I'm back from the visit. The customer is a consumer brand that has its toys made under contract. It wants an interactive robot puppy with a goggle face, for children from three years up, 200,000 a year. The children will treat it as a pet and also wrestle with it.

**What it must do**
- Walk on four legs over tables and smooth floors, at 25 mm/s or more.
- Sit, with its rump at least 8 mm lower, and get up again unaided.
- Sing, light its eyes, and react when its head is stroked, its tail is moved or its bone is offered.
- Switch on and off by its nose. Two buttons on the head choose song and music.
- Hold its toy bone, about 11 g, at the muzzle.
- Let a child turn the head 30° to either side and swing each ear 25° either way. Both stay where they are put.

**Limits**
- At most 200 mm high, 190 mm wide over the ears and 260 mm long, however head and ears are set.
- At most 500 g without the bone.
- 40 minutes of play per charge. Their shipping approval covers a single 3.7 V lithium cell.
- Recharged within two hours at 5 V, from the micro-USB B lead that they pack.
- Dry rooms, 10 to 35 °C.
- White and blue, in colours that can't wear off.

**Safety and abuse**
- EN 71-1, ASTM F963 and EN IEC 62115. They stressed three points: the cell can't be reached without a tool, whatever fastens its cover can't get lost, and a magnet, if there is one, can't come free.
- Children will twist the legs, bend the tail and hold the legs while it walks. Nothing may break or burn out.
- Nose and head buttons must survive a 50 N push.

How it is built, and by whom, is open.

The designer's answer:

**What the legs ask for**

I start with the floor. A 400 g dog weighs 3.9 N. If its soles scrub at a friction of 0.4, the legs push with about 1.6 N at 76 mm below the shoulder, which is 0.12 N m. That is little. The hard cases are getting up from the sit and a child's hand, so the drive needs a modest steady torque, a peak for half a turn, and defined places where it gives way.

I leave out knees and ankles. A jointed leg needs a second driven link on each of four legs, and the brief asks only for walking on smooth surfaces. Each leg is therefore one stiff piece that swings about a shoulder or a hip.

**One motor, two gaits**

A second motor for sitting would be simple to control. It would also add 17 g, another reduction of about 100 to 1 and another bridge, and the dog never walks and sits at once. So one 130-size motor does both: forward it walks, backward it sits.

Two cranks with a throw of 3.2 mm, half a turn apart, run in slotted levers 16 mm from the shoulder axis. That swings the front legs by asin(3.2/16) = 11.5° each way. The same crank pins rock two forked rockers, and flat steel links carry that motion to the hips.

The rockers pivot on a second pair of cranks, which stand still during walking. In reverse, a two-toothed ratchet takes this second shaft along. Half a turn shifts the rocker pivots and puts both hind legs 44 to 48° forward of mid-stride; the next half turn brings them back. Two teeth, not more, mean that the sit can only start with the walking crank at home or half a turn from it. A longer throw would sit deeper, but it brings the heels towards the centre of mass, and then the dog rears instead of rising. At 3.2 mm I estimate that the heels stay 29 mm behind it. The equal throw also lets all four cranks come from one mould.

**Torque**

The motor gives 0.7 mN m at its best efficiency and about 2.9 mN m stalled. Three spur stages of module 0.5 and one of 0.7 make 3.6 × 3 × 3 × 3.2 = 103.7 to 1. At 65 % efficiency the crank gets 0.7 × 103.7 × 0.65 = 47 mN m at 85 rpm, and 0.195 N m at stall. Walking needs 0.12 × 3.2/12.8 = 0.03 N m where the lever is shortest. A worm would save a stage or two, but at 40 % efficiency it stalls at 0.12 N m. I estimate 0.09 to 0.11 N m for rising, so that leaves almost nothing.

A face clutch between output gear and crank gear slips at 0.13 N m, two thirds of stall. At that torque:

- A single crank pin could see 0.13/0.0032 = 41 N. Acting 3.4 mm from the pin's root, that bends it to about 24 MPa.
- The ten-tooth pinion of the last stage carries 0.13/0.0112 = 11.6 N on 3 mm of face, under 28 MPa with a form factor of 0.2. Acetal yields at about 60 MPa, so it takes both. Walking, at 0.03 N m, brings less than a quarter of either, which leaves room for notches and fatigue.

The clutch alone doesn't protect a single held leg, which could see 0.13 × 12.8/3.2 = 0.52 N m or more. So each leg sits on six sprung teeth and clicks round at 0.35 N m, or 4.6 N at a front sole. The controller also stops the motor on high current, or when the step switch sees no step.

Three of the gears run on 2 mm steel pins, and the cranks' 8 mm journals turn in greased bores of two ABS covers. The crank gear and ratchet dog are nylon, because acetal runs and clicks on them. The two crank shafts are 3 mm hexagon steel, so they need no keys. Two O-rings brake the sitting shaft while its ratchet clicks past.

**Head, ears and tail**

Head and ears are posed by hand, so they need friction and no motor. The neck is a hollow polycarbonate ball of 16 mm, rubbed by an O-ring in its clamp. Each ear turns on a 12 mm peg with an O-ring of its own. The tail snaps onto a TPU rocker that works a switch and bends when the tail is forced.

The nose works a tactile switch that closes at 0.25 mm and bottoms at 0.75 mm. A strap behind the nose stops it at 0.5 mm, so a blow goes into the face shell. The song and music keys land on their board in the same way.

**Skins and processes**

At 200,000 a year the plastic pieces are injection moulded, with walls mostly between 1.5 and 2.1 mm and a general draft of 0.7°. Paint would wear, so each colour is its own moulding: white head, belly and legs; blue goggle frame, back, collar and caps. The head parts in one upright plane through the ear pegs, and the torso parts 26 mm behind the shoulders. The links are stamped from 1 mm strip. The crank shafts are turned at their ends from drawn hexagon bar.

**Power and leads**

Forty minutes from 350 mAh allows 525 mA. The motor takes about 0.3 A when walking, and 24 lamps at 6 mA take about 0.23 A from the cell through the 5 V converter. That uses the whole allowance before any sound, so the lamps can't all burn all the time.

The main board lies on top of the gearbox. Leads run in forks outside a wall round the gears. Four cores pass up the neck's 6.2 mm bore, which lets their plug through. The legs have no wires. The plug of the two drive switches has five ways, so it doesn't go into the head's four-way socket beside it.

Motor, cell, speaker, switches, magnets, dowels, O-rings and screws are bought.

**Assembly and service**

The right cranks go into the right cover from outside, and everything in the gearbox is laid in from the left, with the squat gear's timing holes in line with the two shafts. The left cover closes it. The left cranks and the linkage follow, then main board, torso shells, collar, speaker and tail. The rear head goes onto the ball, then clamp, ears and the finished face. Legs go on from outside with one shoulder screw each, and snap caps hide those screws. The cell comes last, behind a door with a captive screw.

Only the cell is meant to be serviced. The caps have square catches so that a child can't pull them off, and that also shuts the legs to repair.

**Check against the brief**

- Volume: not shown. The processes chosen suit it, but mould cavities, cycle times and assembly stations for 200,000 a year have yet to be worked out; not costed.
- Size: met. About 181 mm high, 166 mm over the ears (little more in any pose) and 214 mm long, or about 230 mm with head turned and ears forward.
- Mass: met on an estimate of about 400 g; to be weighed.
- Walking speed: to be tested. Without slip it would be 2 × 30 mm × 1.4 Hz = 84 mm/s. Plain soles that hardly lift will slip, and I expect 32 to 40 mm/s. On a floor that grips it will be much slower. If a table or smooth floor brings it under 25 mm/s, the soles must be changed to slide forward and grip backward.
- Sit and rise: to be tested. I expect 11 mm of drop. The margin under the clutch is thin, and the controller must end the rise exactly on the step switch. Should the clutch slip in rising, it needs a stiffer spring.
- Sound, eyes, touch, tail, bone sensing and buttons: all provided for; to be tested on samples.
- Bone: the magnets must hold 0.11 N across their pull, which at a friction of 0.3 takes a pull of 0.11/0.3 = 0.37 N; to be tested.
- Posing: the angles are met. The head turns about 37° and the ears 30° each way. How well they hold is to be tested.
- 40 minutes: to be tested, with no reserve. The controller holds the lamps to half their current on average, which dims the eyes but leaves 0.525 − 0.3 − 0.115 = 0.11 A for sound and controllers. If those take more, the lamps must be dimmed further.
- Charging: 350/280 = 1.25 h plus the final taper; two hours to be confirmed.
- Cell and room: met. It is one 3.7 V cell, and the charger works from 3 to 44 °C.
- Colours: met, since they go right through.
- Safety standards: to be tested. The cell's screwed door, its captive screw and enclosed magnets are in place.
- Twisted legs, bent tail, blocked gait: each has its slip or bend; to be tested. Only a leg forced sideways has none, so its spigot and the lever's cup have to be calculated for that before release.
- 50 N push: the nose has its stop; to be tested. On a head button with the head leaning, I expect gearbox covers with a plain 2 mm wall to start yielding at the root of a rear shell boss from about 40 N. They should carry at least 1.5 × 50/40 = 1.9 times as much; the extra half is there because the 40 N is only an estimate. So a pad 15 mm across makes the wall 3.2 mm thick round each of these four roots. There it carries 3.2²/2² = 2.6 times as much. At the pad's edge the bending has spread from a root 7 mm across to 15 mm, which gives 15/7 = 2.1 times, and the cored boss above the pad takes about the same. That makes 2.1 × 40 = 84 N; to be tested too.

design.py (build123d, millimetres) builds the pieces and their assembly, and ends with product, the parts list, where each made piece names the folder of its shop programs. Its other words: bodies: what moves as one, the first standing still; joins: how the copies of a body hold; joints: a tree, each at 0 in the pose drawn; stops: copies that meet at the end of a range; loops: pins that close a linkage; couples: gears, screws, belts and cables; followers: pushed along until they touch; springs: their two ends; cables: drawn only; order: each copy with the way it comes from, and how far; show: about six seconds of the product at work; beside: lies by the product; yearly: how many are made in a year; spec: the ratings, loads, sizes and flows of such a product; drives: what moves each axis; tools: tool points with their payload; balances: it walks, flies, swims or balances. Part 1 of 4:

FILE: design.py
"""Robot puppy: a walking, squatting toy dog with a goggle face, and its magnetic bone."""

import math
from bisect import bisect
from functools import cache
from itertools import accumulate

from build123d import *


# The dog's own frame: x to its left, y to its tail, z up from its soles; the shoulder axis lies at y = 0.
# Flat and turning pieces are drawn in side view: X to the tail, Y up, Z to the dog's left.

# ---- pose
LEAN, STOOP, LIFT = 14.4, 1.6, 10.9
HEAD_COCK, HEAD_NOD, HEAD_TURN = 11.3, 3, -7.7
EARS_BACK = 5
FRONT_RAKE, HIND_RAKE = 13.5, -2  # the legs' mean swing, forward
CRANK_ANGLE, HOME_ANGLE = 8, -15  # the walking crank in mid stride, and where all four feet stand
BONE_AT, BONE_TURN = (-28, -165), 50

# ---- general
WALL = 1.8
GAP = 0.1  # between shells that are cemented or nested
PLAY = 0.2  # on the diameter of a moulded bearing
DRAFT = 0.7  # degrees
GROOVE_W, GROOVE_DEPTH = 0.8, 0.45
SCREW_D, SCREW_HEAD, PILOT, CLEAR = 2.2, 4.2, 1.55, 2.4  # tapping screws 2.2
BOSS_D, WELL_D, WELL_BORE, WELL_FLOOR = 4.3, 7.4, 4.8, 1.5
PIN_SCREW_D, PIN_SCREW_L, PIN_SCREW_HEAD, PIN_PILOT = 2, 5, 6, 1.6  # washer-head screws of the linkage

# ---- skins. A row: place along the piece, half width, low side, high side, widest line, fullness above and below it
HEAD = ((-49.5, 0, -12.5, -12.5, -12.5, 2.3, 2.2), (-47, 15, -28.5, -1.5, -14, 2.3, 2.2), (-39, 27, -38, 14, -15, 2.3, 2.2),
        (-27, 38.5, -42, 35.5, -14, 2.3, 2.2), (-13, 46, -43.2, 47, -13, 2.3, 2.2), (0, 48.5, -43.6, 49.5, -12, 2.3, 2.2),
        (16, 45, -39, 45, -9, 2.3, 2.2), (31, 33, -26, 32, -3, 2.3, 2.2), (41, 0, 3, 3, 3, 2.3, 2.2))
TORSO = ((-50.5, 0, 64, 64, 64, 2.6, 2.2), (-46.5, 19.5, 46, 83, 66, 2.7, 2.15), (-35, 29.5, 33, 93, 72, 3, 2.15), (-16, 34.5, 25, 102, 76, 3.3, 2.25),
         (4, 36.1, 22.4, 108, 78, 3.4, 2.4), (27, 36.7, 21.6, 110, 78, 3.4, 2.5), (54, 37.3, 21, 110.6, 78, 3.4, 2.5))
RUMP = ((10, 37, 23.1, 110.5, 78, 3.4, 2.3), (27, 36.7, 23.6, 110, 78, 3.4, 2.3), (54, 35.5, 26, 107.5, 76, 3, 2.35),
        (84, 32.5, 34.5, 100.5, 71, 2.6, 2.4), (107, 24, 47, 90, 68, 2.3, 2.3), (120, 0, 68, 68, 68, 2.2, 2.2))
FRONT_LEG = ((-76, 15.8, -45, -8.5, -19.5, 4.2, 2.1), (-67, 15, -43, -7.5, -20, 3.7, 2.1), (-53, 10.7, -35, -5, -18.5, 2.8, 2.2),
             (-37, 7.2, -26.5, -1, -13.5, 2.4, 2.3), (-20, 6.8, -21, 8.5, -6, 2.4, 2.4), (0, 6.5, -17.5, 17.5, 0, 2.5, 2.5),
             (10, 5.2, -13.5, 13.5, 0, 2.3, 2.3), (16.5, 0, 0, 0, 0, 2.2, 2.2))
HIND_LEG = ((-65, 12, -15, 19, 3, 2.8, 2.3), (-57, 12.8, -18.5, 19.5, 1.5, 2.6, 2.3), (-47, 11.4, -16, 19, 2.5, 2.4, 2.3),
            (-38.5, 9, -9.5, 19, 5, 2.3, 2.2), (-33.5, 8.4, -7.5, 19, 6, 2.3, 2.2), (-24, 9.2, -16.5, 21, 2.5, 2.3, 2.2),
            (-9, 10.6, -25.5, 23.5, -1, 2.3, 2.3), (6, 10.5, -26, 21.5, -2, 2.3, 2.3), (18, 7.8, -20, 13, -3.5, 2.2, 2.2), (25.5, 0, -4, -4, -4, 2.2, 2.2))
TAIL = ((0, 5.8, -6.5, 6.5, 0, 2, 2), (10, 6.8, -2.5, 12.5, 5, 2, 2), (22.5, 7.8, 0, 16, 8, 2, 2), (35.5, 8.5, -1, 16.5, 7.7, 2, 2),
        (46, 8.7, -4.5, 13.5, 4.5, 2, 2), (52, 6.4, -4, 9.5, 2.7, 2, 2), (55, 0, 2, 2, 2, 2, 2))
NOSE = ((-53, 0, -9.3, -9.3, -9.3, 2.3, 1.9), (-52, 6.5, -12.8, -6.3, -9.3, 2.3, 1.9), (-49.8, 10.4, -15, -4.4, -9, 2.3, 1.9),
        (-47, 11, -15.4, -4, -9, 2.3, 1.9), (-44.5, 11.1, -15.5, -3.9, -9, 2.3, 1.9))

# ---- head, in its own frame: the seam of its shells lies at y = 0
HEAD_WALL, LIP, LIP_H = 2.1, 1.1, 1
GOGGLE_EYE, GOGGLE_PLANE = 25, -35  # the goggle outlines lie in this plane, and their walls run to that point on the y axis
GOGGLE_OUT = ((0, 25.7), (7, 26.7), (16, 30.5), (27.5, 35.3), (40.5, 38.3), (52, 35), (59, 24), (62.5, 9), (62, -4), (55, -11.5), (45, -14.3), (33, -13.8), (22, -10.4), (13, -6), (6, -2.6), (0, -1.6))
GOGGLE_IN = ((0, 21.7), (8, 22.9), (18.5, 26.8), (29.5, 29.8), (38.5, 27.5), (44.5, 19), (47.5, 7), (46, -2.5), (39, -7.7), (30, -8.6), (21, -6.3), (13, -3), (6, -0.3), (0, 0.6))
FRAME_PROUD, FRAME_SEAT, VISOR_LAP, MASK_BACK = 0.8, 0.6, 1.2, 3.4
EYE_AT, EYE_RADII, EYE_WIDTHS, EYE_ANGLES = (22.5, 9), (5, 8.8), (1.3, 2.7), range(-10, 350, 30)
SMILE, SMILE_LOW, SMILE_DEPTH, CHEEK_LINE = (19, -22.3), -29.4, 0.9, ((-16, -5.3), (-1.5, 0))
CROWN_KEY, CROWN_KEY_Y, CROWN_KEY_CORNER = (5.2, 15.4), (-27, -11.5), -21.8
CROWN_ACCENT, ACCENT_DEPTH = ((16, -13.5), (27.5, -8), (27.5, -6.5), (16, -3)), 1
BALL_Z, BALL_R, CUP_D, CUP_BORE, CUP_RIM = -18, 8, 11, 7.5, 5.4  # the neck's ball joint
NECK_RING, NECK_RING_SEAT = (4, 1.5), -8.7  # an O-ring in the clamp rubs on the ball
CLAMP_SCREW_X, CLAMP_Y, CLAMP_T = 16.5, -9, 3
CUP_WEB = (1, 12)  # it ties the clamp's pillars to the ball's cup: thickness, and its edge behind the seam
HEAD_SCREWS, HEAD_SCREW_Y = ((26, 31), (35, -14)), 1
NECK_HOLE = (42, 22, 1.5)  # width, depth, middle
BOARD_T = 1.6
EYE_BOARD_Y, EYE_BOARD_SCREW, MASK_SCREW = -21, (16, -20), (7, 13)
EYE_BOARD = ((21, -25), (21, -8), (32.3, 0), (32.3, 14), (27, 20))
EYE_PLUGS, CROWN_PLUG = ((-13.5, -5), (13.5, -5)), 9  # the sockets of the head's leads
CROWN_BOARD_Z, CROWN_BOARD, CROWN_SWITCH = 25.5, (39, -22, -2), (10, -16.5)
TACT_W, TACT_H, TACT_BODY_H, TACT_BUTTON, TACT_SPAN = 6, 5, 3.5, 3.5, 9  # tactile switch 6 x 6 x 5
TACT_TRAVEL, KEY_TRAVEL = 0.75, 0.5  # it closes at 0.25 and its soft button gives to 0.75; nose and keys meet their own stops between the two
NOSE_Z, NOSE_SEAT, FLANGE, NOSE_BEZEL = -9.7, -44.5, 1.2, (1.1, 0.6)  # the bezel's width, and the groove inside it
NOSE_STEM, NOSE_STOP, NOSE_STOP_X, NOSE_STOP_Y = 2.8, (23, 12, 2.5), 16, -38.5  # the strap behind the nose: its collar's length and height, its thickness; its screws
KEY_FEET = (7, 1)  # room between a key's feet, and their thickness
KEY_PLAY = 0.3  # over the flanges of nose and keys, so that none holds its switch down
MUZZLE_Z, MUZZLE_Y = -24.5, -43.8  # the magnet that takes the bone
TOUCH_SPRING_D, TOUCH_WIRE, TOUCH_Y, TOUCH_PAD_Z = 7, 0.5, -6.5, 45.5

# ---- ears, in the head's frame. A row: height, half width, x of the rim, height of the dome over the rim
EAR = ((-22.5, 0, 78.3, 0), (-18.5, 6, 76.5, 4), (-9.5, 11.5, 72.3, 9.5), (0, 14.3, 68, 13.5), (9, 15, 62.3, 17.3), (18, 13.8, 54.4, 19.3), (25.5, 10.5, 48, 17), (30.7, 5.5, 43.6, 9.5), (33, 0, 41.7, 0))
EAR_TWIST, EAR_RIM, EAR_MIDDLE, EAR_LINE = 0.36, 1.9, 5, 25
EAR_Z, EAR_SWING = 20, 30
PEG_D, SOCKET_D, SOCKET_MOUTH = 12, 14.8, (49, 24)  # the liner's socket ends askew: x on its axis, and the angle
PEG_END, PEG_JOURNAL, PEG_FLANGE, PEG_BORES, PEG_LUG = (57, 39), 10.6, 14, (7, 4.6), (10.5, 2.6)  # the peg's slanted end clocks the ear
PEG_RIB, PEG_FORK, PRONG = (35, 37.5), (27, 29), (7.4, 3)  # x of the rib and of the fork further in; the prongs' half height, and their reach past the seam
EAR_RING = (9, 1)  # an O-ring on each peg rubs in the head's ribs
RING_ROOM = (0.85, 1.3)  # depth and width of the groove for a cord of 1

# ---- torso
SEAM_Y = 26
CHEST = WALL + GAP  # the white shell lies this far under the blue ones
NECK_AT, NECK_SLOPE, NECK_D = (-22, 113.3), 22, 9
NECK_BORE, NECK_TAPER = 6.2, 0.8  # it passes the plug of the head's lead, JST SHR-04V-S, 5.73 over its corners
DISH = tuple((y, 48, z, z + 40, z + 30, 2, 3) for y, z in ((-58, 87), (-46, 84), (-35, 83), (-20, 85), (-8, 89), (4, 95.5), (13, 103), (22, 115)))  # the hollow under the head
CREASE, CREASE_BACK, CREASE_DEPTH = ((0, 76.5), (14, 78.3), (25, 83.5), (35, 95)), -15, 1.5  # the bib's upper edge, behind which the neck steps back
BELLY_TOP = ((-60, 70), (-31, 80.5), (-14, 90.7), (5, 98), (40, 101))
COLLAR_EDGE = ((-54, 56), (-47.5, 58.5), (-43.5, 61), (-38, 64.5), (-30, 69.5), (-21, 77), (-12, 88))
COLLAR_PULL, COLLAR_SCREW, COLLAR_SEAT = 35, (-36, 78), 24.5
PANEL_EDGE, PANEL_FACE = ((0, 35.5), (6, 36.6), (12, 40.8), (18, 45), (23, 47.5), (28, 51), (36, 60)), 0.6
PANEL_BACK = ((-34, 30), (-32, 45), (-28, 51.5), (-25.5, 57), (-26.5, 64), (-30, 72))  # its round rear corner, in side view
BAND_EDGE, BAND_BACK = ((0, 31.5), (8, 32.7), (15, 37), (21, 41.8), (27, 45.3), (36, 50)), -21
SPEAKER_AT, SPEAKER_TILT = (-47.8, 56), 15
RING_D, RING_DEPTH, GRILLE_D, GRILLE_DOME, GRILLE_T = 35.6, 6, 32, 2, 1.6
SLOT_W, SLOT_PITCH, SLOT_LENGTHS = 1.7, 4.2, (11.5, 16, 20, 20, 16, 11.5)
SPEAKER_SEAT, SPEAKER_LEDGE = 2.8, (5, 2.2)  # depth of the speaker's rim; width and thickness of the ledge behind its ring
SHOULDER, SHOULDER_FLAT, SHOULDER_ROOM = (0, 77), 31.3, 19.5
HIP, HIP_FLAT, HIP_ROOM = (80, 65), 28.2, (88, 38, 60)
BELLY_SCREWS, BACK_SCREWS = ((-11, 70), (6, 88)), ((67, 56), (87, 55))
DIMPLE = (15, 39, 15, 9)
DOOR_W, DOOR_FRONT, DOOR_TAB, DOOR_SCREW_Y, DOOR_HOOK = 24, -16, 10, -26.3, 3
CELL, CELL_Y, CELL_Z, PAD, PAD_T = (31.5, 20, 7), 4, 30.5, (18, 24, 2), 3
DOOR_SCREW_L, DOOR_WAIST, DOOR_LIP = 5, (1.4, 2.7), (1.7, 0.6)  # captive screw M2: its waist's diameter and length; bore and height of the lip that keeps it in the door
PLUG, PLUG_AT = (11, 4.5, 7.8), (-0.5, 22.7, 34.6)  # the cell's plug, JST PH with three poles
SPEAKER_SOCKET, SPEAKER_SOCKET_AT = (7, 4.4, 5.6), (-31, 54.5)  # the inline socket of the speaker's lead, 1.25 pitch: length, height, width; its mouth
SPEAKER_PLUG, SPEAKER_PLUG_IN = (6, 3.2, 4.3), 3.5
USB_Y, USB_Z, USB_WINDOW = 60, 30.5, (13, 9)  # micro-USB B
TAIL_ROOT, TAIL_SLOPE, TAIL_LINE = (107, 84), 25, 32
TAIL_PIVOT, TAIL_BLADE, TAIL_BLADE_ANGLE, TAIL_BARB, TAIL_SWING, TAIL_HEEL = (100, 78.5), (15, 3, 6), 37, 0.55, 20, (-7.3, -1.5)

# ---- legs, from their pivots: mid-plane's x, splay, cap's seat and its tilt, screws, the shell's flat
LEG_WALL = 1.6
FRONT = dict(rows=FRONT_LEG, x=39, splay=12.5, seat=4.9, tilt=4, screws=((-29, -62, 0), (-4.5, -13, 2)), flat=SHOULDER_FLAT)
HIND = dict(rows=HIND_LEG, x=40, splay=3.5, seat=9.2, tilt=0, screws=((-10, -54, 0), (-14, -5, 0)), flat=HIP_FLAT)
FRONT_LINES, FRONT_PANEL_X, ANKLE_LINE, HEEL_ROUND = (-32, -38.5, -56), -13, -35.5, 1.3
CAP_R, CAP_T, CAP_TAIL, CAP_TAIL_ANGLE = 13.5, 2.4, (28, 4.5, 2.2), -108
DISC_D, DISC_T, DISC_SEAT, BAR, HIP_BAR_ANGLE = 19, 1.3, 1.2, (11, 2.8), 20
SNAP_R, SNAP_W, SNAP_L, SNAP_BARB = 8.4, 3.5, 4.6, 0.45  # the caps' two snap arms
SNAP_ROOM = 0.25  # between a barb and the leg's ledge when the cap is seated
SPIGOT_D, SPIGOT_FLOOR, HUB_D, HUB_CUP, HUB_POST, HUB_TEETH = 13, 2.2, 6, 16, 4, (3.2, 5.7)
TIE_D, TIE, LEG_RIB = 9.6, (-3.8, -1.4), (34, 1.1)  # the outer half plugs into the spigot's tube: from, to
LEG_SPRING_D, LEG_WIRE, LEG_SPRING_L, HUB_SHOULDER = 6.3, 0.9, 6.8, 4.5  # the spring round the shoulder of each leg's screw

# ---- gearbox and linkage
BOX_HALF, BOX_WALL, BOX_RIM, BOSS_TAPER = 13.5, 2, 1.3, 6
BOSS_PAD = (15, 1.2)  # round the roots of the rear shell bosses: diameter, and what it adds to the wall
BOX = ((-41, 81.3), (-14, 81.3), (4, 93.5), (12, 93.5), (22, 87.5), (94, 87.5), (104.5, 82), (107.5, 70), (103, 55), (84, 42), (70, 36),
       (54, 31.5), (26, 29.5), (-14, 32), (-22, 40), (-30.5, 40), (-30.5, 48), (-35, 68), (-43, 77))  # its nose and its ridge lie under the collar, on which the head stops
CHAMBER = ((-2, 40.8), (39, 40.8), (43.3, 45.3), (47.6, 56), (47.6, 79), (44.5, 82.8), (2, 82.8), (-2, 80))  # a wall round the gears keeps the leads out of them
PARTITION, LEAD_SHELF, FORK = 1.35, ((74, 90), (80.4, 81.6)), (7, 1.6)  # the shelf keeps them off the tail switch; a fork's length and slot
FORKS = ((-8.5, 64), (63.5, 60.5), (63.5, 70))  # they hold the leads in the right cover while the left one is put on
BOX_SCREWS, BOX_PEGS = ((-17, 47.5), (72, 66.5), (76, 47), (97, 58.5)), ((-31.5, 74), (89, 66))
BAY = (-13.4, 26.4, 41.4)  # the cell's bay: front, back, top
NECK_FLANGES, NECK_FLANGE, NECK_SHELF = (78.1, 68.2), (22.6, 13, 1.6), 68
FINE, COARSE, BACKLASH = 0.5, 0.7, 0.08  # the modules of the three fast stages and of the two slow ones
MOTOR_TEETH, WHEEL_TEETH, PINION_TEETH, SHIFT = 10, 36, 12, 0.2
DRIVE_TEETH, OUTPUT_TEETH, TWIN_TEETH, DRIVE_SHIFT = 10, 32, 30, 0.3  # the twins are the crank gear and the squat gear
WHEEL_W, PINION_W, DRIVE_W, OUTPUT_W, STAGE = 2.5, 3.5, 5, 3, 3
FIRST_WHEEL, OUTPUT_X, TWIN_X = 6.6, -4.2, -7.4
GEAR_PIN, DRIVE_PIN, CROSS_SHAFT, HEX = (2, 12), (2, 16), (3, 36), (3, 29.4)
HEX_POINT, HEX_BARB = (2.6, 0.75), (2.8, 1.3, 1)  # the shafts' ends: diameter and length of the point; diameter, distance and width of the groove
PIN_FIT, RUN_FIT, PRESS_FIT = 0.05, 0.15, 0.08  # on the diameter: a pin in its cover, what turns on steel, a crank or pinion on its shaft
MOTOR_D, MOTOR_FLATS, MOTOR_L, MOTOR_BOSS, MOTOR_SHAFT, MOTOR_X = 20.1, 15.1, 25, (6.1, 1.6), (2, 9), 3  # motor 130
MOTOR_TAG, MOTOR_SEAT, MOTOR_SLOT = 6.6, (11.4, 1.8), (13.5, 3.6)  # the seat of its boss: outside and depth; reach and width of the slot for its leads
THROW, FRONT_LEVER, ROCKER_ARM, HIP_LEVER, LINK_L = 3.2, 16, 12, 10, 47
SQUAT_THROW = THROW  # the squat ends with the hind heels well behind the centre of mass, so that the dog rises on all four feet
CRANK_WAY, SQUAT_WAY, GEAR_WAYS, STAND_ANGLE = -25, -1, (-100, -20, 20, -65), 145
JOURNAL_D, JOURNAL_X, CRANK_R, PIN_D, LEVER_T = 8, 10.8, 5.2, 4, 2
CRANK_X, ROCKER_X, LEVER_X, HIP_LEVER_X, LINK_T = 13.8, 16, 18.2, 19.4, 1
SLEEVE_D, SLEEVE_END, SPRING_D = 5.6, 4.2, 7.6  # the round journals of the output gear and the squat gear, and the springs that they guide
FACE_TEETH, TOOTH_H, CLUTCH_TEETH, CLUTCH_HUB = 6, 0.9, (4.4, 7), (8.6, 2.3)  # the clutch's teeth: radii; its spring's seat: diameter and place
RATCHET_TEETH, RATCHET_H, RATCHET_RAMP, DOG_L, DOG_FLOOR = (3.3, 5.3), 1.2, 3, 5, 1.7
CAM_LOW, CAM_HIGH, CAM_WALL, FINGER_W, FINGER_HOME, TIMING_HOLE = 5.4, 8, 1.3, 3, 45, (1.5, 7.5)  # at home a finger of the squat gear lets go of the step switch
STEP_SWITCH_X = -9.1
DRAG_RING, LEAD_IN = (JOURNAL_D, 1), 0.4  # two O-rings brake the squat crank
RING_LEAD_IN = (0.5, 20, 0.2)  # the cone that leads each into its cover: length, angle, and the radius into the bore
MAIN_BOARD, MAIN_BOARD_AT, MAIN_BOARD_SCREW = (30, 56), (56, 89), (10, 14)
MAIN_FRONT_PLUGS, MAIN_REAR_PLUGS = (-7.5, 1.2, 8.4), (-9.8, 0.5, 10.2)  # x of the sockets: cam switches, head, speaker; motor, cell, charger and tail switch

# ---- leaf switches and loudspeaker as they are sold
SWITCH_CASE = (8, (-1.6, 4.4), 4.6)  # length, sides and thickness, from the leaves' root
SWITCH_HOLES, SWITCH_HOLE = ((-2, 2.6), (-6, 2.6)), 1.8
SWITCH_LEAVES, SWITCH_LEAF, SWITCH_GAP = (20, 12), (0.15, 2.4), 0.8  # lengths; thickness and width; room between them
SWITCH_TAGS, SWITCH_TAG = ((-0.7, -1.1), (1.1, 1.1)), (3, 0.3, 1.6)
SWITCH_REACH, SWITCH_TRAVEL = 14, 16  # pressed this far along its leaf it closes at 1 +- 0.4, and may go 4: so many degrees
SPEAKER_D = 28  # outside diameter
SPEAKER_H = 5  # depth over all
SPEAKER_RIM = 2  # width of the gasket on the rim
SPEAKER_RIM_H = 0.6  # gasket thickness
SPEAKER_TRAY = 2.6  # basket depth, rim to floor
SPEAKER_FLOOR = 22  # diameter of the basket's floor
SPEAKER_CUP = 13.5  # magnet cup diameter
SPEAKER_VENT = 2.2  # vents in the floor

# ---- bone
BONE_LOBE, BONE_R, BONE_SHAFT, BONE_BLEND = (26.5, 7.7), 9.8, 18, 3.5
BONE_TRAY, BONE_FLOOR, BONE_BAND, BONE_CHAMFER, BONE_LID, BONE_HOLES = 5, 1.3, 3.7, 2, 1.5, (-8, 5)
MAGNET = (10, 3)


# ================================================================ the drive's geometry

def sin(a):
    return math.sin(math.radians(a))


def cos(a):
    return math.cos(math.radians(a))


def step(p, length, way):
    return p[0] + length * cos(way), p[1] + length * sin(way)


def way_to(p, q):
    return math.degrees(math.atan2(q[1] - p[1], q[0] - p[0]))


def meshed(angle, teeth, at, other_teeth, other_at):
    """The angle at which a gear's first tooth stands when it meshes with the one given."""
    line = way_to(at, other_at)
    return line + 180 + 180 / other_teeth - (angle - line) * teeth / other_teeth


def linkage(crank, squat):
    """One side's crank pin, rocker pivot and link ends, and the angles of shoulder lever, rocker and hip lever."""
    pin, pivot = step(CRANK, THROW, crank), step(SQUAT, SQUAT_THROW, squat)
    rocker = way_to(pivot, pin)
    eye = step(pivot, ROCKER_ARM, rocker - 90)
    span = math.dist(eye, HIP)
    hip = way_to(HIP, eye) - math.degrees(math.acos((span**2 + HIP_LEVER**2 - LINK_L**2) / (2 * span * HIP_LEVER)))
    return dict(pin=pin, pivot=pivot, eye=eye, hip_pin=step(HIP, HIP_LEVER, hip), shoulder=way_to(SHOULDER, pin), rocker=rocker, hip=hip)


def pressed_switch(at, z, heading, pressed):
    """The place of a leaf switch that is touched at this point; its leaves lie along the heading and are pressed that way."""
    along, aside = (Vector(cos(a), sin(a)) for a in (heading, pressed))
    return Plane((*at, z), x_dir=along, z_dir=along.cross(aside)).location * Pos(-SWITCH_REACH, SWITCH_GAP / 2 + SWITCH_LEAF[0])


CRANK = step(SHOULDER, FRONT_LEVER, CRANK_WAY)
SQUAT = step(CRANK, COARSE * TWIN_TEETH, SQUAT_WAY)
SPANS = [COARSE * (OUTPUT_TEETH + DRIVE_TEETH) / 2, *[FINE * (WHEEL_TEETH + teeth) / 2 for teeth in (PINION_TEETH, PINION_TEETH, MOTOR_TEETH)]]
*GEARS, MOTOR = list(accumulate(zip(SPANS, GEAR_WAYS), lambda p, s: step(p, *s), initial=CRANK))[1:]  # from the crank to the motor
GEAR_X = [FIRST_WHEEL - STAGE * k for k in (2, 1, 0)]
GEAR_ANGLES = [meshed(CRANK_ANGLE, OUTPUT_TEETH, CRANK, DRIVE_TEETH, GEARS[0])]
for a, b, teeth in zip(GEARS, [*GEARS[1:], MOTOR], (PINION_TEETH, PINION_TEETH, MOTOR_TEETH)):
    GEAR_ANGLES.append(meshed(GEAR_ANGLES[-1], WHEEL_TEETH, a, teeth, b))
SQUAT_GEAR_ANGLE = meshed(CRANK_ANGLE, TWIN_TEETH, CRANK, TWIN_TEETH, SQUAT)
SQUAT_GEAR_HOME = SQUAT_GEAR_ANGLE + CRANK_ANGLE - HOME_ANGLE
RATIO = WHEEL_TEETH / MOTOR_TEETH * (WHEEL_TEETH / PINION_TEETH) ** 2 * OUTPUT_TEETH / DRIVE_TEETH
DOG_X = TWIN_X + WHEEL_W + RATCHET_H  # the face of the ratchet dog
POSE = {1: linkage(CRANK_ANGLE, STAND_ANGLE), -1: linkage(CRANK_ANGLE + 180, STAND_ANGLE)}
HIP_MEAN = sum(linkage(crank, STAND_ANGLE)["hip"] for crank in range(0, 360, 30)) / 12
FRONT["key"], HIND["key"] = CRANK_WAY + FRONT_RAKE, HIP_MEAN + HIND_RAKE  # where its lever points, seen from the leg
FRONT["arm"], HIND["arm"] = LEVER_X, HIP_LEVER_X
FRONT["cap"], HIND["cap"] = CAP_TAIL_ANGLE, HIP_BAR_ANGLE - 90

SIDE = Plane.YZ.location
FLIP = Rot(180, 0, 0)
SPEAKER_PLACE = Pos(0, *SPEAKER_AT) * Rot(90 + SPEAKER_TILT, 0, 0)
SWITCHES = {"step switch": pressed_switch(step(SQUAT, CAM_LOW, 90), STEP_SWITCH_X, 180, 90),
            "squat switch": pressed_switch(step(SQUAT, CAM_LOW, -90), DOG_X + (DOG_L + RATCHET_H) / 2, 180, -90),
            "tail switch": Pos(*TAIL_PIVOT) * pressed_switch(step(TAIL_HEEL, 1, -90), 0, 0, -90)}


# ================================================================ shapes that many pieces use

def curve(ts, values, level=(False, False)):
    """A cubic spline through the values; level: it starts or ends without slope."""
    h = [b - a for a, b in zip(ts, ts[1:])]
    rate = [(b - a) / s for a, b, s in zip(values, values[1:], h)]
    m = [0.0] * len(ts)
    for _ in range(25):
        m[0] = 0 if level[0] else (3 * rate[0] - m[1]) / 2
        m[-1] = 0 if level[1] else (3 * rate[-1] - m[-2]) / 2
        for i in range(1, len(h)):
            m[i] = (h[i] * (3 * rate[i - 1] - m[i - 1]) + h[i - 1] * (3 * rate[i] - m[i + 1])) / (2 * (h[i - 1] + h[i]))

    def value(t):
        i = min(max(bisect(ts, t) - 1, 0), len(h) - 1)
        f = (t - ts[i]) / h[i]
        return values[i] + (values[i + 1] - values[i]) * f * f * (3 - 2 * f) + h[i] * f * (1 - f) * (m[i] * (1 - f) - m[i + 1] * f)

    return value


@cache
def skin(rows, inset=0, twist=0, count=26, around=28):
    """A smooth solid along Y through the rows, X across and Z high; inset moves its surface inward. A row without width is a dome's tip."""
    ts = [0, *accumulate(math.hypot(b[0] - a[0], max(abs(b[1] - a[1]), abs(b[3] - b[2] - a[3] + a[2]) / 2)) for a, b in zip(rows, rows[1:]))]
    tips = rows[0][1] == 0, rows[-1][1] == 0
    place, widest, full_above, full_below = (curve(ts, [r[k] for r in rows], tips) for k in (0, 4, 5, 6))
    half, above, below = (curve(ts, v) for v in zip(*((r[1], r[3] - r[4], r[4] - r[2]) for r in rows)))

    def point(t, a):
        n, high = (full_above(t), above(t)) if cos(a) < 0 else (full_below(t), below(t))
        r = (abs(sin(a)) ** n + abs(cos(a)) ** n) ** (-1 / n)
        return Vector(half(t) * r * sin(a), place(t), widest(t) - high * r * cos(a) - twist * half(t) * r * sin(a))

    def inward(t, a):
        return (point(t + 0.01, a) - point(t - 0.01, a)).cross(point(t, a - 0.5) - point(t, a + 0.5)).normalized()

    first, last, sections = 0.7 * tips[0], ts[-1] - 0.7 * tips[1], []
    for i in range(count):
        t = first + (last - first) * i / (count - 1)
        ring = [point(t, 360 * k / around) + inward(t, 360 * k / around) * inset for k in range(around)]
        if i in (0, count - 1):
            ring = [Vector(p.X, sum(q.Y for q in ring) / around, p.Z) for p in ring]
        sections.append(Wire([Edge.make_spline(ring, periodic=True, parameters=list(range(around + 1)))]))
    return Solid.make_loft(sections)


def block(x=(-200, 200), y=(-200, 200), z=(-200, 200)):
    (x0, x1), (y0, y1), (z0, z1) = sorted(x), sorted(y), sorted(z)
    return Solid.make_box(x1 - x0, y1 - y0, z1 - z0, Plane((x0, y0, z0)))


def post(root, tip, d, draft=DRAFT):
    """A round boss, pin or hole, d across at its tip and wider toward its root."""
    way = Vector(tip) - Vector(root)
    if not draft:
        return Solid.make_cylinder(d / 2, way.length, Plane(root, z_dir=way))
    return Solid.make_cone(d / 2 + way.length * sin(draft), d / 2, way.length, Plane(root, z_dir=way))


def stud(at, root, tip, d, draft=DRAFT):
    """The same along Z."""
    return post((*at, root), (*at, tip), d, draft)


def turned(*section):
    """A solid of revolution about Z from the corners of its section."""
    with BuildPart() as part:
        with BuildSketch(Plane.XZ):
            Polygon(*section, align=None)
        revolve(axis=Axis.Z)
    return part.part


def grown(points, by):
    """A closed outline, moved outward."""
    corners = [Vector(p) for p in points]
    turn = math.copysign(1, sum(a.cross(b).Z for a, b in zip(corners, corners[1:] + corners[:1])))
    moved = []
    for a, b, c in zip(corners[-1:] + corners, corners, corners[1:] + corners[:1]):
        n, m = (way.normalized().cross(Vector(0, 0, turn)) for way in (b - a, c - b))
        moved.append(tuple(b + (n + m) * (by / (1 + n.dot(m))))[:2])
    return moved


def rib(points, root, tip, draft=DRAFT, plane=Plane.XY, radius=0):
    """A drafted prism over an outline, which it has at its tip."""
    wires = [Wire.make_polygon([(*p, z) for p in grown(points, by)]) for z, by in ((root, abs(tip - root) * sin(draft)), (tip, 0))]
    return plane * Solid.make_loft([w.fillet_2d(radius, w.vertices()) if radius else w for w in wires], ruled=True)


def rectangle(u, v):
    return (u[0], v[0]), (u[1], v[0]), (u[1], v[1]), (u[0], v[1])


def both_sides(half):
    """An outline from its half on the +x side."""
    return [*half, *[(-x, z) for x, z in reversed(half) if x]]


def swept(line, corners, start, end, plane):
    """The prism over a smooth line that straight sides close."""
    path = [line[-1], *corners, line[0]]
    wire = Wire([Edge.make_spline([(*p, start) for p in line]), *[Edge.make_line((*a, start), (*b, start)) for a, b in zip(path, path[1:])]])
    return plane * Solid.extrude(Face(wire), (0, 0, end - start))


FRONT_VIEW = Plane.XZ  # its Z runs forward: -y


def mirrored(part, about):
    with BuildPart() as other:
        add(part.mirror(about))
    return other.part


def head(inset=0):
    return skin(HEAD, inset)


def torso(inset=0):
    return skin(TORSO, inset, count=22, around=36)


def rump(inset=0):
    return skin(RUMP, inset, count=20, around=36)


# ================================================================ head

def goggle(half, grow=0):
    """The cone through a goggle outline."""
    ends = []
    for size in (0.4, 1.4):
        ring = [(x * size, GOGGLE_EYE + (GOGGLE_PLANE - GOGGLE_EYE) * size, z * size) for x, z in grown(both_sides(half), grow)]
        ends.append(Wire([Edge.make_spline(ring, periodic=True)]))
    return Solid.make_loft(ends, ruled=True)


def nose_hole(grow, front, back):
    _, half, low, high, middle, *fullness = NOSE[-1]
    ring = []
    for a in range(0, 360, 15):
        n, tall = (fullness[0], high - middle) if sin(a) > 0 else (fullness[1], middle - low)
        r = (abs(sin(a)) ** n + abs(cos(a)) ** n) ** (-1 / n)
        ring.append(((half + grow) * r * cos(a), front, middle + (tall + grow) * r * sin(a)))
    return Solid.extrude(Face(Wire([Edge.make_spline(ring, periodic=True, parameters=list(range(len(ring) + 1)))])), (0, back - front, 0))


def crown_key(side, grow, draft=0):
    (inner, outer), (front, back) = CROWN_KEY, CROWN_KEY_Y
    corners = [(side * x, y) for x, y in ((inner, front), ((inner + outer) / 2, front + 1.6), (outer, CROWN_KEY_CORNER), (outer, back), (inner, back))]
    return rib(grown(corners, grow), 30, 55, draft, radius=0.6 + max(grow, 0))


def crown_accent(side, grow):
    return rib(grown([(side * x, y) for x, y in CROWN_ACCENT], grow), 32, 55, 0)


def crown_cuts():
    """The key windows, the accents' seats and the seam in front of the touch strip."""
    seam = block((-CROWN_KEY[0], CROWN_KEY[0]), (CROWN_KEY_Y[0], CROWN_KEY_Y[0] + 0.5), (30, 55)) - head(GROOVE_DEPTH)
    return [seam, *[crown_key(s, 0.2) for s in (1, -1)], *[crown_accent(s, GAP) - head(ACCENT_DEPTH) for s in (1, -1)]]


def smile():
    (x, z), w = SMILE, GROOVE_W
    with BuildPart() as lines:
        with BuildSketch(FRONT_VIEW.offset(35)):
            SlotArc(Edge.make_three_point_arc((-x, z), (0, SMILE_LOW), (x, z)), w)
            Polygon(*rectangle((0.05 - w / 2, w / 2 - 0.05), (SMILE_LOW, NOSE[-1][2] + 0.5)), align=None)
        extrude(amount=20)
        add(head(SMILE_DEPTH), mode=Mode.SUBTRACT)
    return lines.part


def cheek_line(side):
    (y0, z0), (y1, z1) = CHEEK_LINE
    return rib(((y0, z0), (y1, z1), (y1, z1 + GROOVE_W), (y0, z0 + GROOVE_W)), side * 40, side * 55, 0, Plane.YZ) - head(0.2)


def head_openings(grow=0):
    """For the ears' pegs and the neck."""
    with BuildPart() as holes:
        with BuildSketch(Plane.XY.offset(-30)):
            with Locations((0, NECK_HOLE[2])):
                RectangleRounded(NECK_HOLE[0] + grow, NECK_HOLE[1] + grow, 8)
        extrude(amount=-20)
        for side in (1, -1):
            add([post((side * (PEG_FORK[0] - 1), 0, EAR_Z), (side * 40, 0, EAR_Z), PEG_JOURNAL + PLAY + grow, 0),
                 post((side * PEG_RIB[1], 0, EAR_Z), (side * 55, 0, EAR_Z), PEG_D + PLAY + grow, 0)])
    return holes.solids()


def ear_ribs(way):
    """The half bearings of the pegs, a web under each, and the stops of their lugs; way: 1 in the face, -1 in the rear shell."""
    (inner, outer), low = PEG_RIB, EAR_Z - PEG_LUG[0] - 2.6
    return [rib(rectangle((side * x0, side * x1), z), way * 35, way * end, DRAFT, FRONT_VIEW) for side in (1, -1)
            for (x0, x1), z, end in (((inner + 0.15, outer - 0.3), (low, 40), 0), ((inner + 1, 50), (low + 0.1, low + 1.7), 0.1), ((inner + 1, 50), (EAR_Z - 8.6, EAR_Z - 6.6), PEG_D / 2))]


def ear_forks():
    """In the rear shell. A peg bears in the skin and in the inner fork, 15 apart; the prongs round its O-ring hold the ear until the face is on."""
    (half, reach), low, mouth, forks = PRONG, EAR_Z - PEG_LUG[0] - 2.6, (PEG_JOURNAL + PLAY) / 2, []
    for side in (1, -1):
        inner, middle = [side * x for x in PEG_FORK], (side * (PEG_RIB[0] + 0.15), side * (PEG_RIB[1] - 0.3))
        forks += [rib(rectangle(inner, (low, HEAD_SCREWS[0][1])), -35, -HEAD_SCREW_Y - WELL_FLOOR, DRAFT, FRONT_VIEW), rib(rectangle((inner[0], middle[1]), (low + 0.1, low + 1.7)), -35, -3, DRAFT, FRONT_VIEW)]
        forks += [(block(x, (-reach, 3), (EAR_Z - half, EAR_Z + half)) - block(y=(-10, 0), z=(EAR_Z - mouth, EAR_Z + mouth))) & head(HEAD_WALL + 0.2) for x in (inner, middle)]
    return forks


def head_screws():
    return [(side * x, z) for x, z in HEAD_SCREWS for side in (1, -1)]


CLAMP_SCREWS = [(side * CLAMP_SCREW_X, BALL_Z) for side in (1, -1)]


def rear_wells():
    """The lowest two only core out the pillars of the neck's clamp."""
    return head_screws() + CLAMP_SCREWS


def along_muzzle(root, tip, d):
    return post((0, MUZZLE_Y + root, MUZZLE_Z), (0, MUZZLE_Y + tip, MUZZLE_Z), d)


def touch_pad():
    """The crown is level inside where the touch spring lies against it; a ramp leads the spring there."""
    r = TOUCH_SPRING_D / 2
    return rib(((TOUCH_Y - 2 * r, TOUCH_PAD_Z - 0.05), (TOUCH_Y + r - 1, TOUCH_PAD_Z + 0.05), (-LIP_H - 0.2, TOUCH_PAD_Z + 1.7), (-LIP_H - 0.2, 50), (TOUCH_Y - 2 * r, 50)), -r - 0.3, r + 0.3, 0, Plane.YZ)


NOSE_STOP_SCREWS = NOSE_STOP_X, -NOSE_STOP_X


def make_face_shell():
    rail, (board_w, _, board_back) = CROWN_BOARD_Z, CROWN_BOARD
    board_bosses = [(side * EYE_BOARD_SCREW[0], EYE_BOARD_SCREW[1]) for side in (1, -1)]
    with BuildPart() as inside:
        add([post((x, -45, z), (x, HEAD_SCREW_Y, z), BOSS_D) for x, z in head_screws()])
        add([post((x, -50, z), (x, EYE_BOARD_Y, z), BOSS_D) for x, z in board_bosses])
        add(ear_ribs(1))
        add(block(y=(-PRONG[1] - GAP, 1), z=(EAR_Z - PRONG[0] - 0.2, EAR_Z + PRONG[0] + 0.2)), mode=Mode.SUBTRACT)  # room for the rear shell's prongs
        add(block(y=(-LIP_H - GAP, 0.5)) - head(HEAD_WALL + GAP), mode=Mode.SUBTRACT)  # room for the rear shell's lip
        for side in (1, -1):  # the crown board slides into two rails
            x = board_w / 2 + 0.2
            rails = ((x - 1.6, rail - 1.6), (x + 1.3, rail - 1.6), (x + 1.3, 48), (x, 48), (x, rail + 3.2), (x - 1.6, rail + 3.2), (x - 1.6, rail + BOARD_T + 0.4),
                     (x, rail + BOARD_T + 0.4), (x, rail - 0.2), (x - 1.6, rail - 0.2))
            add(rib([(side * u, v) for u, v in rails], 30, -board_back, DRAFT, FRONT_VIEW))
        add([rib(rectangle((x - 0.7, x + 0.7), (rail + 0.2, 48)), 35, GAP - CROWN_BOARD[1], DRAFT, FRONT_VIEW) for x in (-3, 3)])  # and stops on these
        add(touch_pad())
        add([post((x, -50, NOSE_Z), (x, NOSE_STOP_Y, NOSE_Z), BOSS_D) for x in NOSE_STOP_SCREWS])
        add(nose_hole(1.5, -50, NOSE_SEAT - KEY_PLAY) - nose_hole(0.3, -55, -40))
        add(along_muzzle(-7, MAGNET[1], MAGNET[0] + 2.3) - along_muzzle(5, 0, MAGNET[0] + GAP) - along_muzzle(1, -8, MAGNET[0] - 1.6))
        add(head(HEAD_WALL - 0.5), mode=Mode.INTERSECT)
    with BuildPart() as face:
        add(head() & block(y=(-60, 0)))
        add([head(HEAD_WALL), head(LIP - 0.03) & block(y=(-LIP_H - GAP, 1))], mode=Mode.SUBTRACT)
        add(nose_hole(0.2, -55, -40), mode=Mode.SUBTRACT)
        add(inside.part)
        add([post((x, HEAD_SCREW_Y, z), (x, -8, z), PILOT) for x, z in head_screws()], mode=Mode.SUBTRACT)
        add([post((x, EYE_BOARD_Y, z), (x, EYE_BOARD_Y - 8, z), PILOT) for x, z in board_bosses], mode=Mode.SUBTRACT)
        add([post((x, NOSE_STOP_Y, NOSE_Z), (x, NOSE_STOP_Y - 4.8, NOSE_Z), PILOT) for x in NOSE_STOP_SCREWS], mode=Mode.SUBTRACT)
        add(goggle(GOGGLE_OUT, GAP) - head(FRAME_SEAT), mode=Mode.SUBTRACT)
        add(goggle(GOGGLE_IN, VISOR_LAP + GAP), mode=Mode.SUBTRACT)
        add(smile(), mode=Mode.SUBTRACT)
        add([*crown_cuts(), cheek_line(1), cheek_line(-1)], mode=Mode.SUBTRACT)
        add(head_openings(), mode=Mode.SUBTRACT)
    return face.part

def make_rear_head():
    with BuildPart() as inside:
        add([post((x, 45, z), (x, HEAD_SCREW_Y, z), WELL_D) for x, z in rear_wells()])
        add(post((0, 45, BALL_Z), (0, CUP_RIM, BALL_Z), CUP_D))
        add(rib(rectangle((-CLAMP_SCREW_X, CLAMP_SCREW_X), (BALL_Z - CUP_WEB[0] / 2, BALL_Z + CUP_WEB[0] / 2)), -45, -CUP_WEB[1], DRAFT, FRONT_VIEW))
        add(post((0, CUP_RIM, BALL_Z), (0, 45, BALL_Z), CUP_BORE - 0.8), mode=Mode.SUBTRACT)
        add(Pos(0, 0, BALL_Z) * Solid.make_sphere(BALL_R), mode=Mode.SUBTRACT)
        add([*ear_ribs(-1), *ear_forks(), *[post((x, HEAD_SCREW_Y, z), (x, CLAMP_Y + 0.3, z), BOSS_D) for x, z in CLAMP_SCREWS]])
        add(rib(rectangle((-0.7, 0.7), (CROWN_BOARD_Z - 1, 52)), -40, -CROWN_BOARD[2] - GAP, DRAFT, FRONT_VIEW) - block(y=(-10, 2), z=(CROWN_BOARD_Z + 4, 60)))  # keeps the crown board in its rails
        add(head(HEAD_WALL - 0.5), mode=Mode.INTERSECT)
    with BuildPart() as rear:
        add([head() & block(y=(0, 60)), head(LIP + 0.03) & block(y=(-LIP_H, 1))])
        add(head(HEAD_WALL), mode=Mode.SUBTRACT)
        add(inside.part)
        add([post((x, 45, z), (x, HEAD_SCREW_Y + WELL_FLOOR, z), WELL_BORE) for x, z in rear_wells()], mode=Mode.SUBTRACT)
        add([post((x, 0, z), (x, 5, z), CLEAR, 0) for x, z in head_screws()] + [post((x, CLAMP_Y, z), (x, 0, z), PILOT) for x, z in CLAMP_SCREWS], mode=Mode.SUBTRACT)
        add(head_openings(), mode=Mode.SUBTRACT)
    return rear.part


def make_neck_clamp():
    """The front half of the ball's socket. Its sleeves slide over the rear shell's bosses, which end short of its plate, so that its screws squeeze the ball."""
    with BuildPart() as clamp:
        with BuildSketch(FRONT_VIEW.offset(-CLAMP_Y)):
            SlotCenterToCenter(2 * CLAMP_SCREW_X - 3, CUP_D + 1)
        extrude(amount=CLAMP_T)
        add([post((0, CLAMP_Y, 0), (0, -CUP_RIM, 0), CUP_D), *[post((x, CLAMP_Y, 0), (x, CLAMP_Y + 5, 0), WELL_D) for x, _ in CLAMP_SCREWS]])
        add([post((0, 0, 0), (0, NECK_RING_SEAT, 0), CUP_BORE - 0.4), Solid.make_sphere(BALL_R)], mode=Mode.SUBTRACT)
        for x, _ in CLAMP_SCREWS:
            add([post((x, 0, 0), (x, CLAMP_Y, 0), BOSS_D + GAP), post((x, CLAMP_Y + 5.1, 0), (x, CLAMP_Y + 4.6, 0), BOSS_D + GAP, 60), post((x, 0, 0), (x, -20, 0), CLEAR, 0)], mode=Mode.SUBTRACT)
    return clamp.part


def make_goggle_frame():
    with BuildPart() as frame:
        add(head(-FRAME_PROUD) & goggle(GOGGLE_OUT))
        add(head(FRAME_SEAT - 0.05), mode=Mode.SUBTRACT)
        add(goggle(GOGGLE_IN), mode=Mode.SUBTRACT)
    return frame.part


def make_visor():
    with BuildPart() as visor:
        add(head(FRAME_SEAT) & goggle(GOGGLE_IN, VISOR_LAP - 0.4))
        add(head(HEAD_WALL), mode=Mode.SUBTRACT)
    return visor.part


def eye_wedges(side, grow=0):
    """The ring of twelve wedges of one eye, as outlines in front view."""
    (r0, r1), (w0, w1) = EYE_RADII, EYE_WIDTHS
    wedges = [[step(step(EYE_AT, r, a), w / 2, a + 90) for r, w in ((r0, -w0), (r1, -w1), (r1, w1), (r0, w0))] for a in EYE_ANGLES]
    return [grown([(side * x, z) for x, z in wedge], grow) for wedge in wedges]


def make_eye_mask():
    posts = [(side * MASK_SCREW[0], MASK_SCREW[1]) for side in (1, -1)]
    with BuildPart() as mask:
        add(goggle(GOGGLE_IN, VISOR_LAP))
        add(head(MASK_BACK), mode=Mode.SUBTRACT)
        add([post((x, -45, z), (x, EYE_BOARD_Y, z), BOSS_D) for x, z in posts])
        add(head(HEAD_WALL + GAP), mode=Mode.INTERSECT)
        add([post((x, EYE_BOARD_Y, z), (x, EYE_BOARD_Y - 8, z), PILOT) for x, z in posts], mode=Mode.SUBTRACT)
        add([rib(w, 15, 45, 0, FRONT_VIEW) for side in (1, -1) for w in eye_wedges(side, 0.15)], mode=Mode.SUBTRACT)
    return mask.part


@cache
def make_left_eye():
    """Twelve light pipes on a plate that stands on two feet among the lamps."""
    plate = -EYE_BOARD_Y + 1.2
    with BuildPart() as eye:
        add([rib(w, plate + 1, 42, DRAFT, FRONT_VIEW) for w in eye_wedges(1, -0.05)])
        add(head(HEAD_WALL + 0.2), mode=Mode.INTERSECT)
        with BuildSketch(FRONT_VIEW.offset(plate)):
            with Locations(EYE_AT):
                Circle(EYE_RADII[1] + 0.4)
        extrude(amount=1.2)
        add([FRONT_VIEW * stud(step(EYE_AT, r, 245), plate, -EYE_BOARD_Y, 2) for r in (-3, 3)])
    return eye.part


def make_right_eye():
    return mirrored(make_left_eye(), Plane.YZ)


def make_nose():
    floor, (bezel, groove) = NOSE[0][0] + 2.9, NOSE_BEZEL
    with BuildPart() as nose:
        add(skin(NOSE, count=14))
        add(nose_hole(-bezel, -60, -45) - nose_hole(-bezel - groove, -61, -44) - Pos(0, GROOVE_DEPTH, 0) * skin(NOSE, count=14), mode=Mode.SUBTRACT)
        add(nose_hole(1.2, NOSE_SEAT, NOSE_SEAT + FLANGE) & block(z=(-20, NOSE[-1][3])))
        with BuildSketch(FRONT_VIEW.offset(-NOSE_SEAT - FLANGE)):
            with Locations((0, NOSE_Z)):
                Ellipse(8.8, 4)
        with BuildSketch(FRONT_VIEW.offset(-floor)):
            with Locations((0, NOSE_Z)):
                Ellipse(8, 3.6)
        loft(mode=Mode.SUBTRACT)
        add(post((0, floor, NOSE_Z), (0, EYE_BOARD_Y - TACT_H, NOSE_Z), NOSE_STEM))
    return nose.part


def make_nose_stop():
    """A blow on the nose goes through this strap's collar into the face, and not into the switch."""
    long, high, thick = NOSE_STOP
    landing = NOSE_SEAT + FLANGE + KEY_TRAVEL
    with BuildPart() as stop:
        with BuildSketch(FRONT_VIEW.offset(-NOSE_STOP_Y)):
            with Locations((0, NOSE_Z)):
                SlotOverall(long + 2, high)
                SlotCenterToCenter(2 * NOSE_STOP_X, BOSS_D + 2.7)
                Circle(NOSE_STEM / 2 + 0.5, mode=Mode.SUBTRACT)
                with GridLocations(2 * NOSE_STOP_X, 1, 2, 1):
                    Circle(CLEAR / 2, mode=Mode.SUBTRACT)
        extrude(amount=-thick)
        with BuildSketch(FRONT_VIEW.offset(-NOSE_STOP_Y)):
            with Locations((0, NOSE_Z)):
                SlotOverall(long, high - 0.4)
        extrude(amount=NOSE_STOP_Y - landing, taper=1)
        with BuildSketch(FRONT_VIEW.offset(-landing)):
            with Locations((0, NOSE_Z)):
                SlotOverall(long - 4, high - 4.4)
        extrude(amount=landing - NOSE_STOP_Y, taper=1, mode=Mode.SUBTRACT)
    return stop.part


@cache
def make_song_key():
    """Its feet straddle the switch, and land on the board before that bottoms."""
    (x, y), board, (room, thick) = CROWN_SWITCH, CROWN_BOARD_Z + BOARD_T, KEY_FEET
    with BuildPart() as key:
        add(head(-0.1) & crown_key(1, -0.2, DRAFT))
        add(head(HEAD_WALL + KEY_PLAY) & crown_key(1, 1.1) & block(y=(CROWN_KEY_CORNER, CROWN_KEY_Y[1])))  # the flange that keeps it in
        add(head(HEAD_WALL + FLANGE), mode=Mode.SUBTRACT)
        add([stud(CROWN_SWITCH, 46, board + TACT_H, 3) & head(1), rib(rectangle((x - room / 2 - 0.5, x + room / 2 + 0.5), (y - thick / 2, y + thick / 2)), 46, board + TACT_H + 0.5) & head(1)])
        add([rib(rectangle((x + k * room / 2, x + k * (room / 2 + thick)), (y - 1.5, y + 1.5)), 46, board + KEY_TRAVEL, 0.55) & head(1) for k in (1, -1)])
    return key.part


def make_music_key():
    return mirrored(make_song_key(), Plane.YZ)


@cache
def make_left_accent():
    with BuildPart() as accent:
        add(head(-0.2) & crown_accent(1, 0))
        add(head(ACCENT_DEPTH - 0.05), mode=Mode.SUBTRACT)
    return accent.part


def make_right_accent():
    return mirrored(make_left_accent(), Plane.YZ)


def bare_board(outline, holes=()):
    with BuildPart() as board:
        with BuildSketch() as sketch:
            Polygon(*outline, align=None)
            fillet(sketch.vertices(), 1)
            for hole in holes:
                with Locations(hole):
                    Circle(CLEAR / 2, mode=Mode.SUBTRACT)
        extrude(amount=BOARD_T)
    return board.part


EYE_BOARD_HOLES = [(side * x, z) for x, z in (EYE_BOARD_SCREW, MASK_SCREW) for side in (1, -1)]
CROWN_BOARD_OUTLINE = rectangle((-CROWN_BOARD[0] / 2, CROWN_BOARD[0] / 2), CROWN_BOARD[1:])
MAIN_BOARD_OUTLINE = rectangle((-MAIN_BOARD[0] / 2, MAIN_BOARD[0] / 2), (-MAIN_BOARD[1] / 2, MAIN_BOARD[1] / 2))
MAIN_BOARD_HOLES = [(side * MAIN_BOARD_SCREW[0], side * MAIN_BOARD_SCREW[1]) for side in (1, -1)]


def make_eye_board():
    return bare_board(both_sides(EYE_BOARD), EYE_BOARD_HOLES)


def make_crown_board():
    return bare_board(CROWN_BOARD_OUTLINE)


def make_main_board():
    return bare_board(MAIN_BOARD_OUTLINE, MAIN_BOARD_HOLES)


# ================================================================ ears: X to the back of the head, Y up, Z outward

EAR_RIM_LINE = curve([r[0] for r in EAR], [r[2] for r in EAR])


def ear(inset=0, dome=1):
    """The leaf of the ear; inset narrows and shortens it, dome flattens it."""
    long, wide = 1 - inset / (EAR[-1][0] - EAR_MIDDLE), 1 - inset / max(r[1] for r in EAR)
    rows = []
    for z, half, _, high in EAR:
        z = EAR_MIDDLE + (z - EAR_MIDDLE) * long
        rim = EAR_RIM_LINE(z)
        rows.append((z, half * wide, rim - high * wide * dome, rim + high * wide * dome, rim, 2, 2))
    return skin(tuple(rows), twist=EAR_TWIST)


def past_rim(by):
    """All that lies further out than the ear's twisted rim."""
    line = [(-30, z, EAR_RIM_LINE(z) + 30 * EAR_TWIST + by) for z in range(-30, 43, 6)]
    path = [line[-1], (-30, line[-1][1], 130), (-30, line[0][1], 130), line[0]]
    return Solid.extrude(Face(Wire([Edge.make_spline(line), *[Edge.make_line(a, b) for a, b in zip(path, path[1:])]])), (60, 0, -60 * EAR_TWIST))


def ear_outline(inset, taper=0):
    long, wide = 1 - inset / (EAR[-1][0] - EAR_MIDDLE), 1 - inset / max(r[1] for r in EAR)
    ring = both_sides([(half * wide, (z - EAR_MIDDLE) * long) for z, half, _, _ in EAR])
    ends = [[(x * size, EAR_MIDDLE + y * size, z) for x, y in ring] for size, z in ((1 + 2 * taper, 20), (1 - taper, 100))]
    return Solid.make_loft([Wire([Edge.make_spline(end, periodic=True)]) for end in ends], ruled=True)


def outboard(x, angle):
    """All that lies outside a plane that crosses the peg's axis at x and leans in at the top."""
    return Pos(0, EAR_Z, x) * Rot(-angle, 0, 0) * block((-40, 40), (-40, 40), (0, 60))


def peg_spigot(grow):
    """The slightly tapered part of the peg that is cemented in the liner."""
    start, end = SOCKET_MOUTH[0] - 4, PEG_END[0] + 6
    return stud((0, EAR_Z), start, end, PEG_D + grow - 2 * (end - start) * sin(DRAFT)) - outboard(*PEG_END)


@cache
def make_left_ear():
    with BuildPart() as shell:
        add(ear() & past_rim(0.05))
        add(ear(1.6), mode=Mode.SUBTRACT)
        add(block(y=(EAR_LINE, EAR_LINE + GROOVE_W)) - ear(0.2), mode=Mode.SUBTRACT)
    return shell.part


@cache
def make_left_liner():
    with BuildPart() as room:
        add([ear(3.4, 0.68) & past_rim(0.3), ear_outline(3.2, 0.025) - past_rim(0.4)])
    with BuildPart() as liner:
        add((ear_outline(-0.6) & past_rim(-EAR_RIM)) - past_rim(0))
        add(ear(1.9, 0.72) & past_rim(-1.2))
        add(room.part, mode=Mode.SUBTRACT)
        add(stud((0, EAR_Z), 75, 44, SOCKET_D - 0.2) & outboard(*SOCKET_MOUTH) & ear(2.4, 0.72))
        add([peg_spigot(GAP), stud((0, EAR_Z), 45, 70, PEG_D - 3.4, 1.2) & ear(3.5, 0.68)], mode=Mode.SUBTRACT)
    return liner.part


def make_right_ear():
    return mirrored(make_left_ear(), Plane.XY)


def make_right_liner():
    return mirrored(make_left_liner(), Plane.XY)


def peg_bore(out=6):
    wide, narrow = PEG_BORES
    return stud((0, EAR_Z), PEG_END[0] + out, PEG_RIB[1] + 2.5, wide) + stud((0, EAR_Z), PEG_RIB[1] + 3, PEG_FORK[0] - 1, narrow - 0.25)


def make_ear_peg():
    """The ring in its groove keeps the ear where it is set; the flanks of its lug lie flat on the head's stops."""
    (inner, outer), (reach, thick) = PEG_RIB, PEG_LUG
    flange, journal, body, tip, spigot = PEG_FLANGE / 2, PEG_JOURNAL / 2, PEG_D / 2, PEG_FORK[0] - 0.7, SOCKET_MOUTH[0] - 4
    groove, (start, end) = journal + PLAY / 2 - RING_ROOM[0], ((inner + outer + k * RING_ROOM[1]) / 2 for k in (-1, 1))
    with BuildPart() as peg:
        add(Pos(0, EAR_Z) * turned((0, tip - 0.15), (journal - 0.4, tip), (journal, tip + 0.4), (journal, inner - 2.05), (flange, inner - 2), (flange, inner - 0.2), (journal, inner - 0.15), (journal, start - 0.03),
                                   (groove, start), (groove, end), (journal, end + 0.03), (journal, outer), (body, outer + 0.05), (body, spigot), (0, spigot)))
        add(peg_spigot(0))
        lug = [(x, EAR_Z + y) for x, y in both_sides((step((0, 0), body - 0.02, -EAR_SWING), ((body - 0.02 - reach * sin(EAR_SWING)) / cos(EAR_SWING), -reach)))]
        add([rib(lug, outer, outer + 4, 0) & rib(rectangle((0, EAR_Z), (outer + 0.4, outer + 0.2 + thick)), 0, way * body, 1, Plane.YZ) for way in (1, -1)])
        add(peg_bore(), mode=Mode.SUBTRACT)
    return peg.part


# ================================================================ torso

def dish(grow=0):
    """The hollow in which the head sits."""
    return skin(DISH, -grow, count=16, around=36)


def shoulder_room(side, grow=0):
    """The flat behind a front leg. It runs out forward and downward, with draft."""
    r = SHOULDER_ROOM + grow
    with BuildPart() as room:
        with BuildSketch(Plane.YZ.offset(side * (SHOULDER_FLAT - grow))):
            with Locations(SHOULDER):
                Circle(r)
            Polygon(step(SHOULDER, r - 0.01, 88), step(step(SHOULDER, r, 88), 60, 178), (-60, 20), step(step(SHOULDER, r, -35), 50, -125), step(SHOULDER, r - 0.01, -35), align=None)
        extrude(amount=side * 12)
    return room.part.rotate(Axis((side * SHOULDER_FLAT, *SHOULDER), (0, 0, 1)), -side * DRAFT)


def hip_room(side, grow=0):
    *middle, r = HIP_ROOM
    room = post((side * (HIP_FLAT + 12 - grow), *middle), (side * (HIP_FLAT - grow), *middle), 2 * r + grow, 35)
    return room.rotate(Axis((side * HIP_FLAT, *HIP), (0, 0, 1)), side * DRAFT)


def flank_cuts(side, pivot, screws, flat):
    """A leg's bearing and the countersunk holes beside it."""
    holes = [post((side * (flat - WALL - 0.5), *pivot), (side * 60, *pivot), SPIGOT_D + 0.3, 0)]
    for at in screws:
        with BuildPart() as hole:
            with BuildSketch(Plane((0, *at), x_dir=(side, 0, 0), z_dir=(0, 0, 1))):
                Polygon((flat - WALL - 0.5, 0), (60, 0), (60, 2.2), (flat - 0.2, 2.2), (flat - 1.2, CLEAR / 2), (flat - WALL - 0.5, CLEAR / 2), align=None)
            revolve(axis=Axis((0, *at), (1, 0, 0)))
        holes.append(hole.part)
    return holes


def dimple(side):
    with BuildPart() as oval:
        with BuildSketch(Plane.YZ.offset(side * 15)):
            with Locations(DIMPLE[:2]):
                SlotOverall(*DIMPLE[2:])
        extrude(amount=side * 45)
        add(torso(CHEST + 0.5), mode=Mode.SUBTRACT)
    return oval.part


def above_collar_edge(by=0):
    return swept([(y + by / 2, z - by) for y, z in COLLAR_EDGE], ((4, 96), (40, 96), (40, 130), (-54, 130)), -45, 45, Plane.YZ)


def chest_zone(edge, back, grow=0):
    """The part of the chest above an edge and in front of a plane."""
    line = [(x, z - grow) for x, z in reversed(edge)]
    line = [(-x, z) for x, z in line[:-1]] + line[::-1]
    return swept(line, ((edge[-1][0], 110), (-edge[-1][0], 110)), -back - grow, 60, FRONT_VIEW)


def behind_panel(grow=0):
    return swept([(y + grow, z) for y, z in PANEL_BACK], ((-30, 130), (90, 130), (90, 0), (-34, 0)), -60, 60, Plane.YZ)


def panel_zone(grow=0):
    return chest_zone(PANEL_EDGE, BAND_BACK, grow) - behind_panel(grow)


def speaker_bore(d, depth):
    return SPEAKER_PLACE * stud((0, 0), 25, -depth, d, 0)
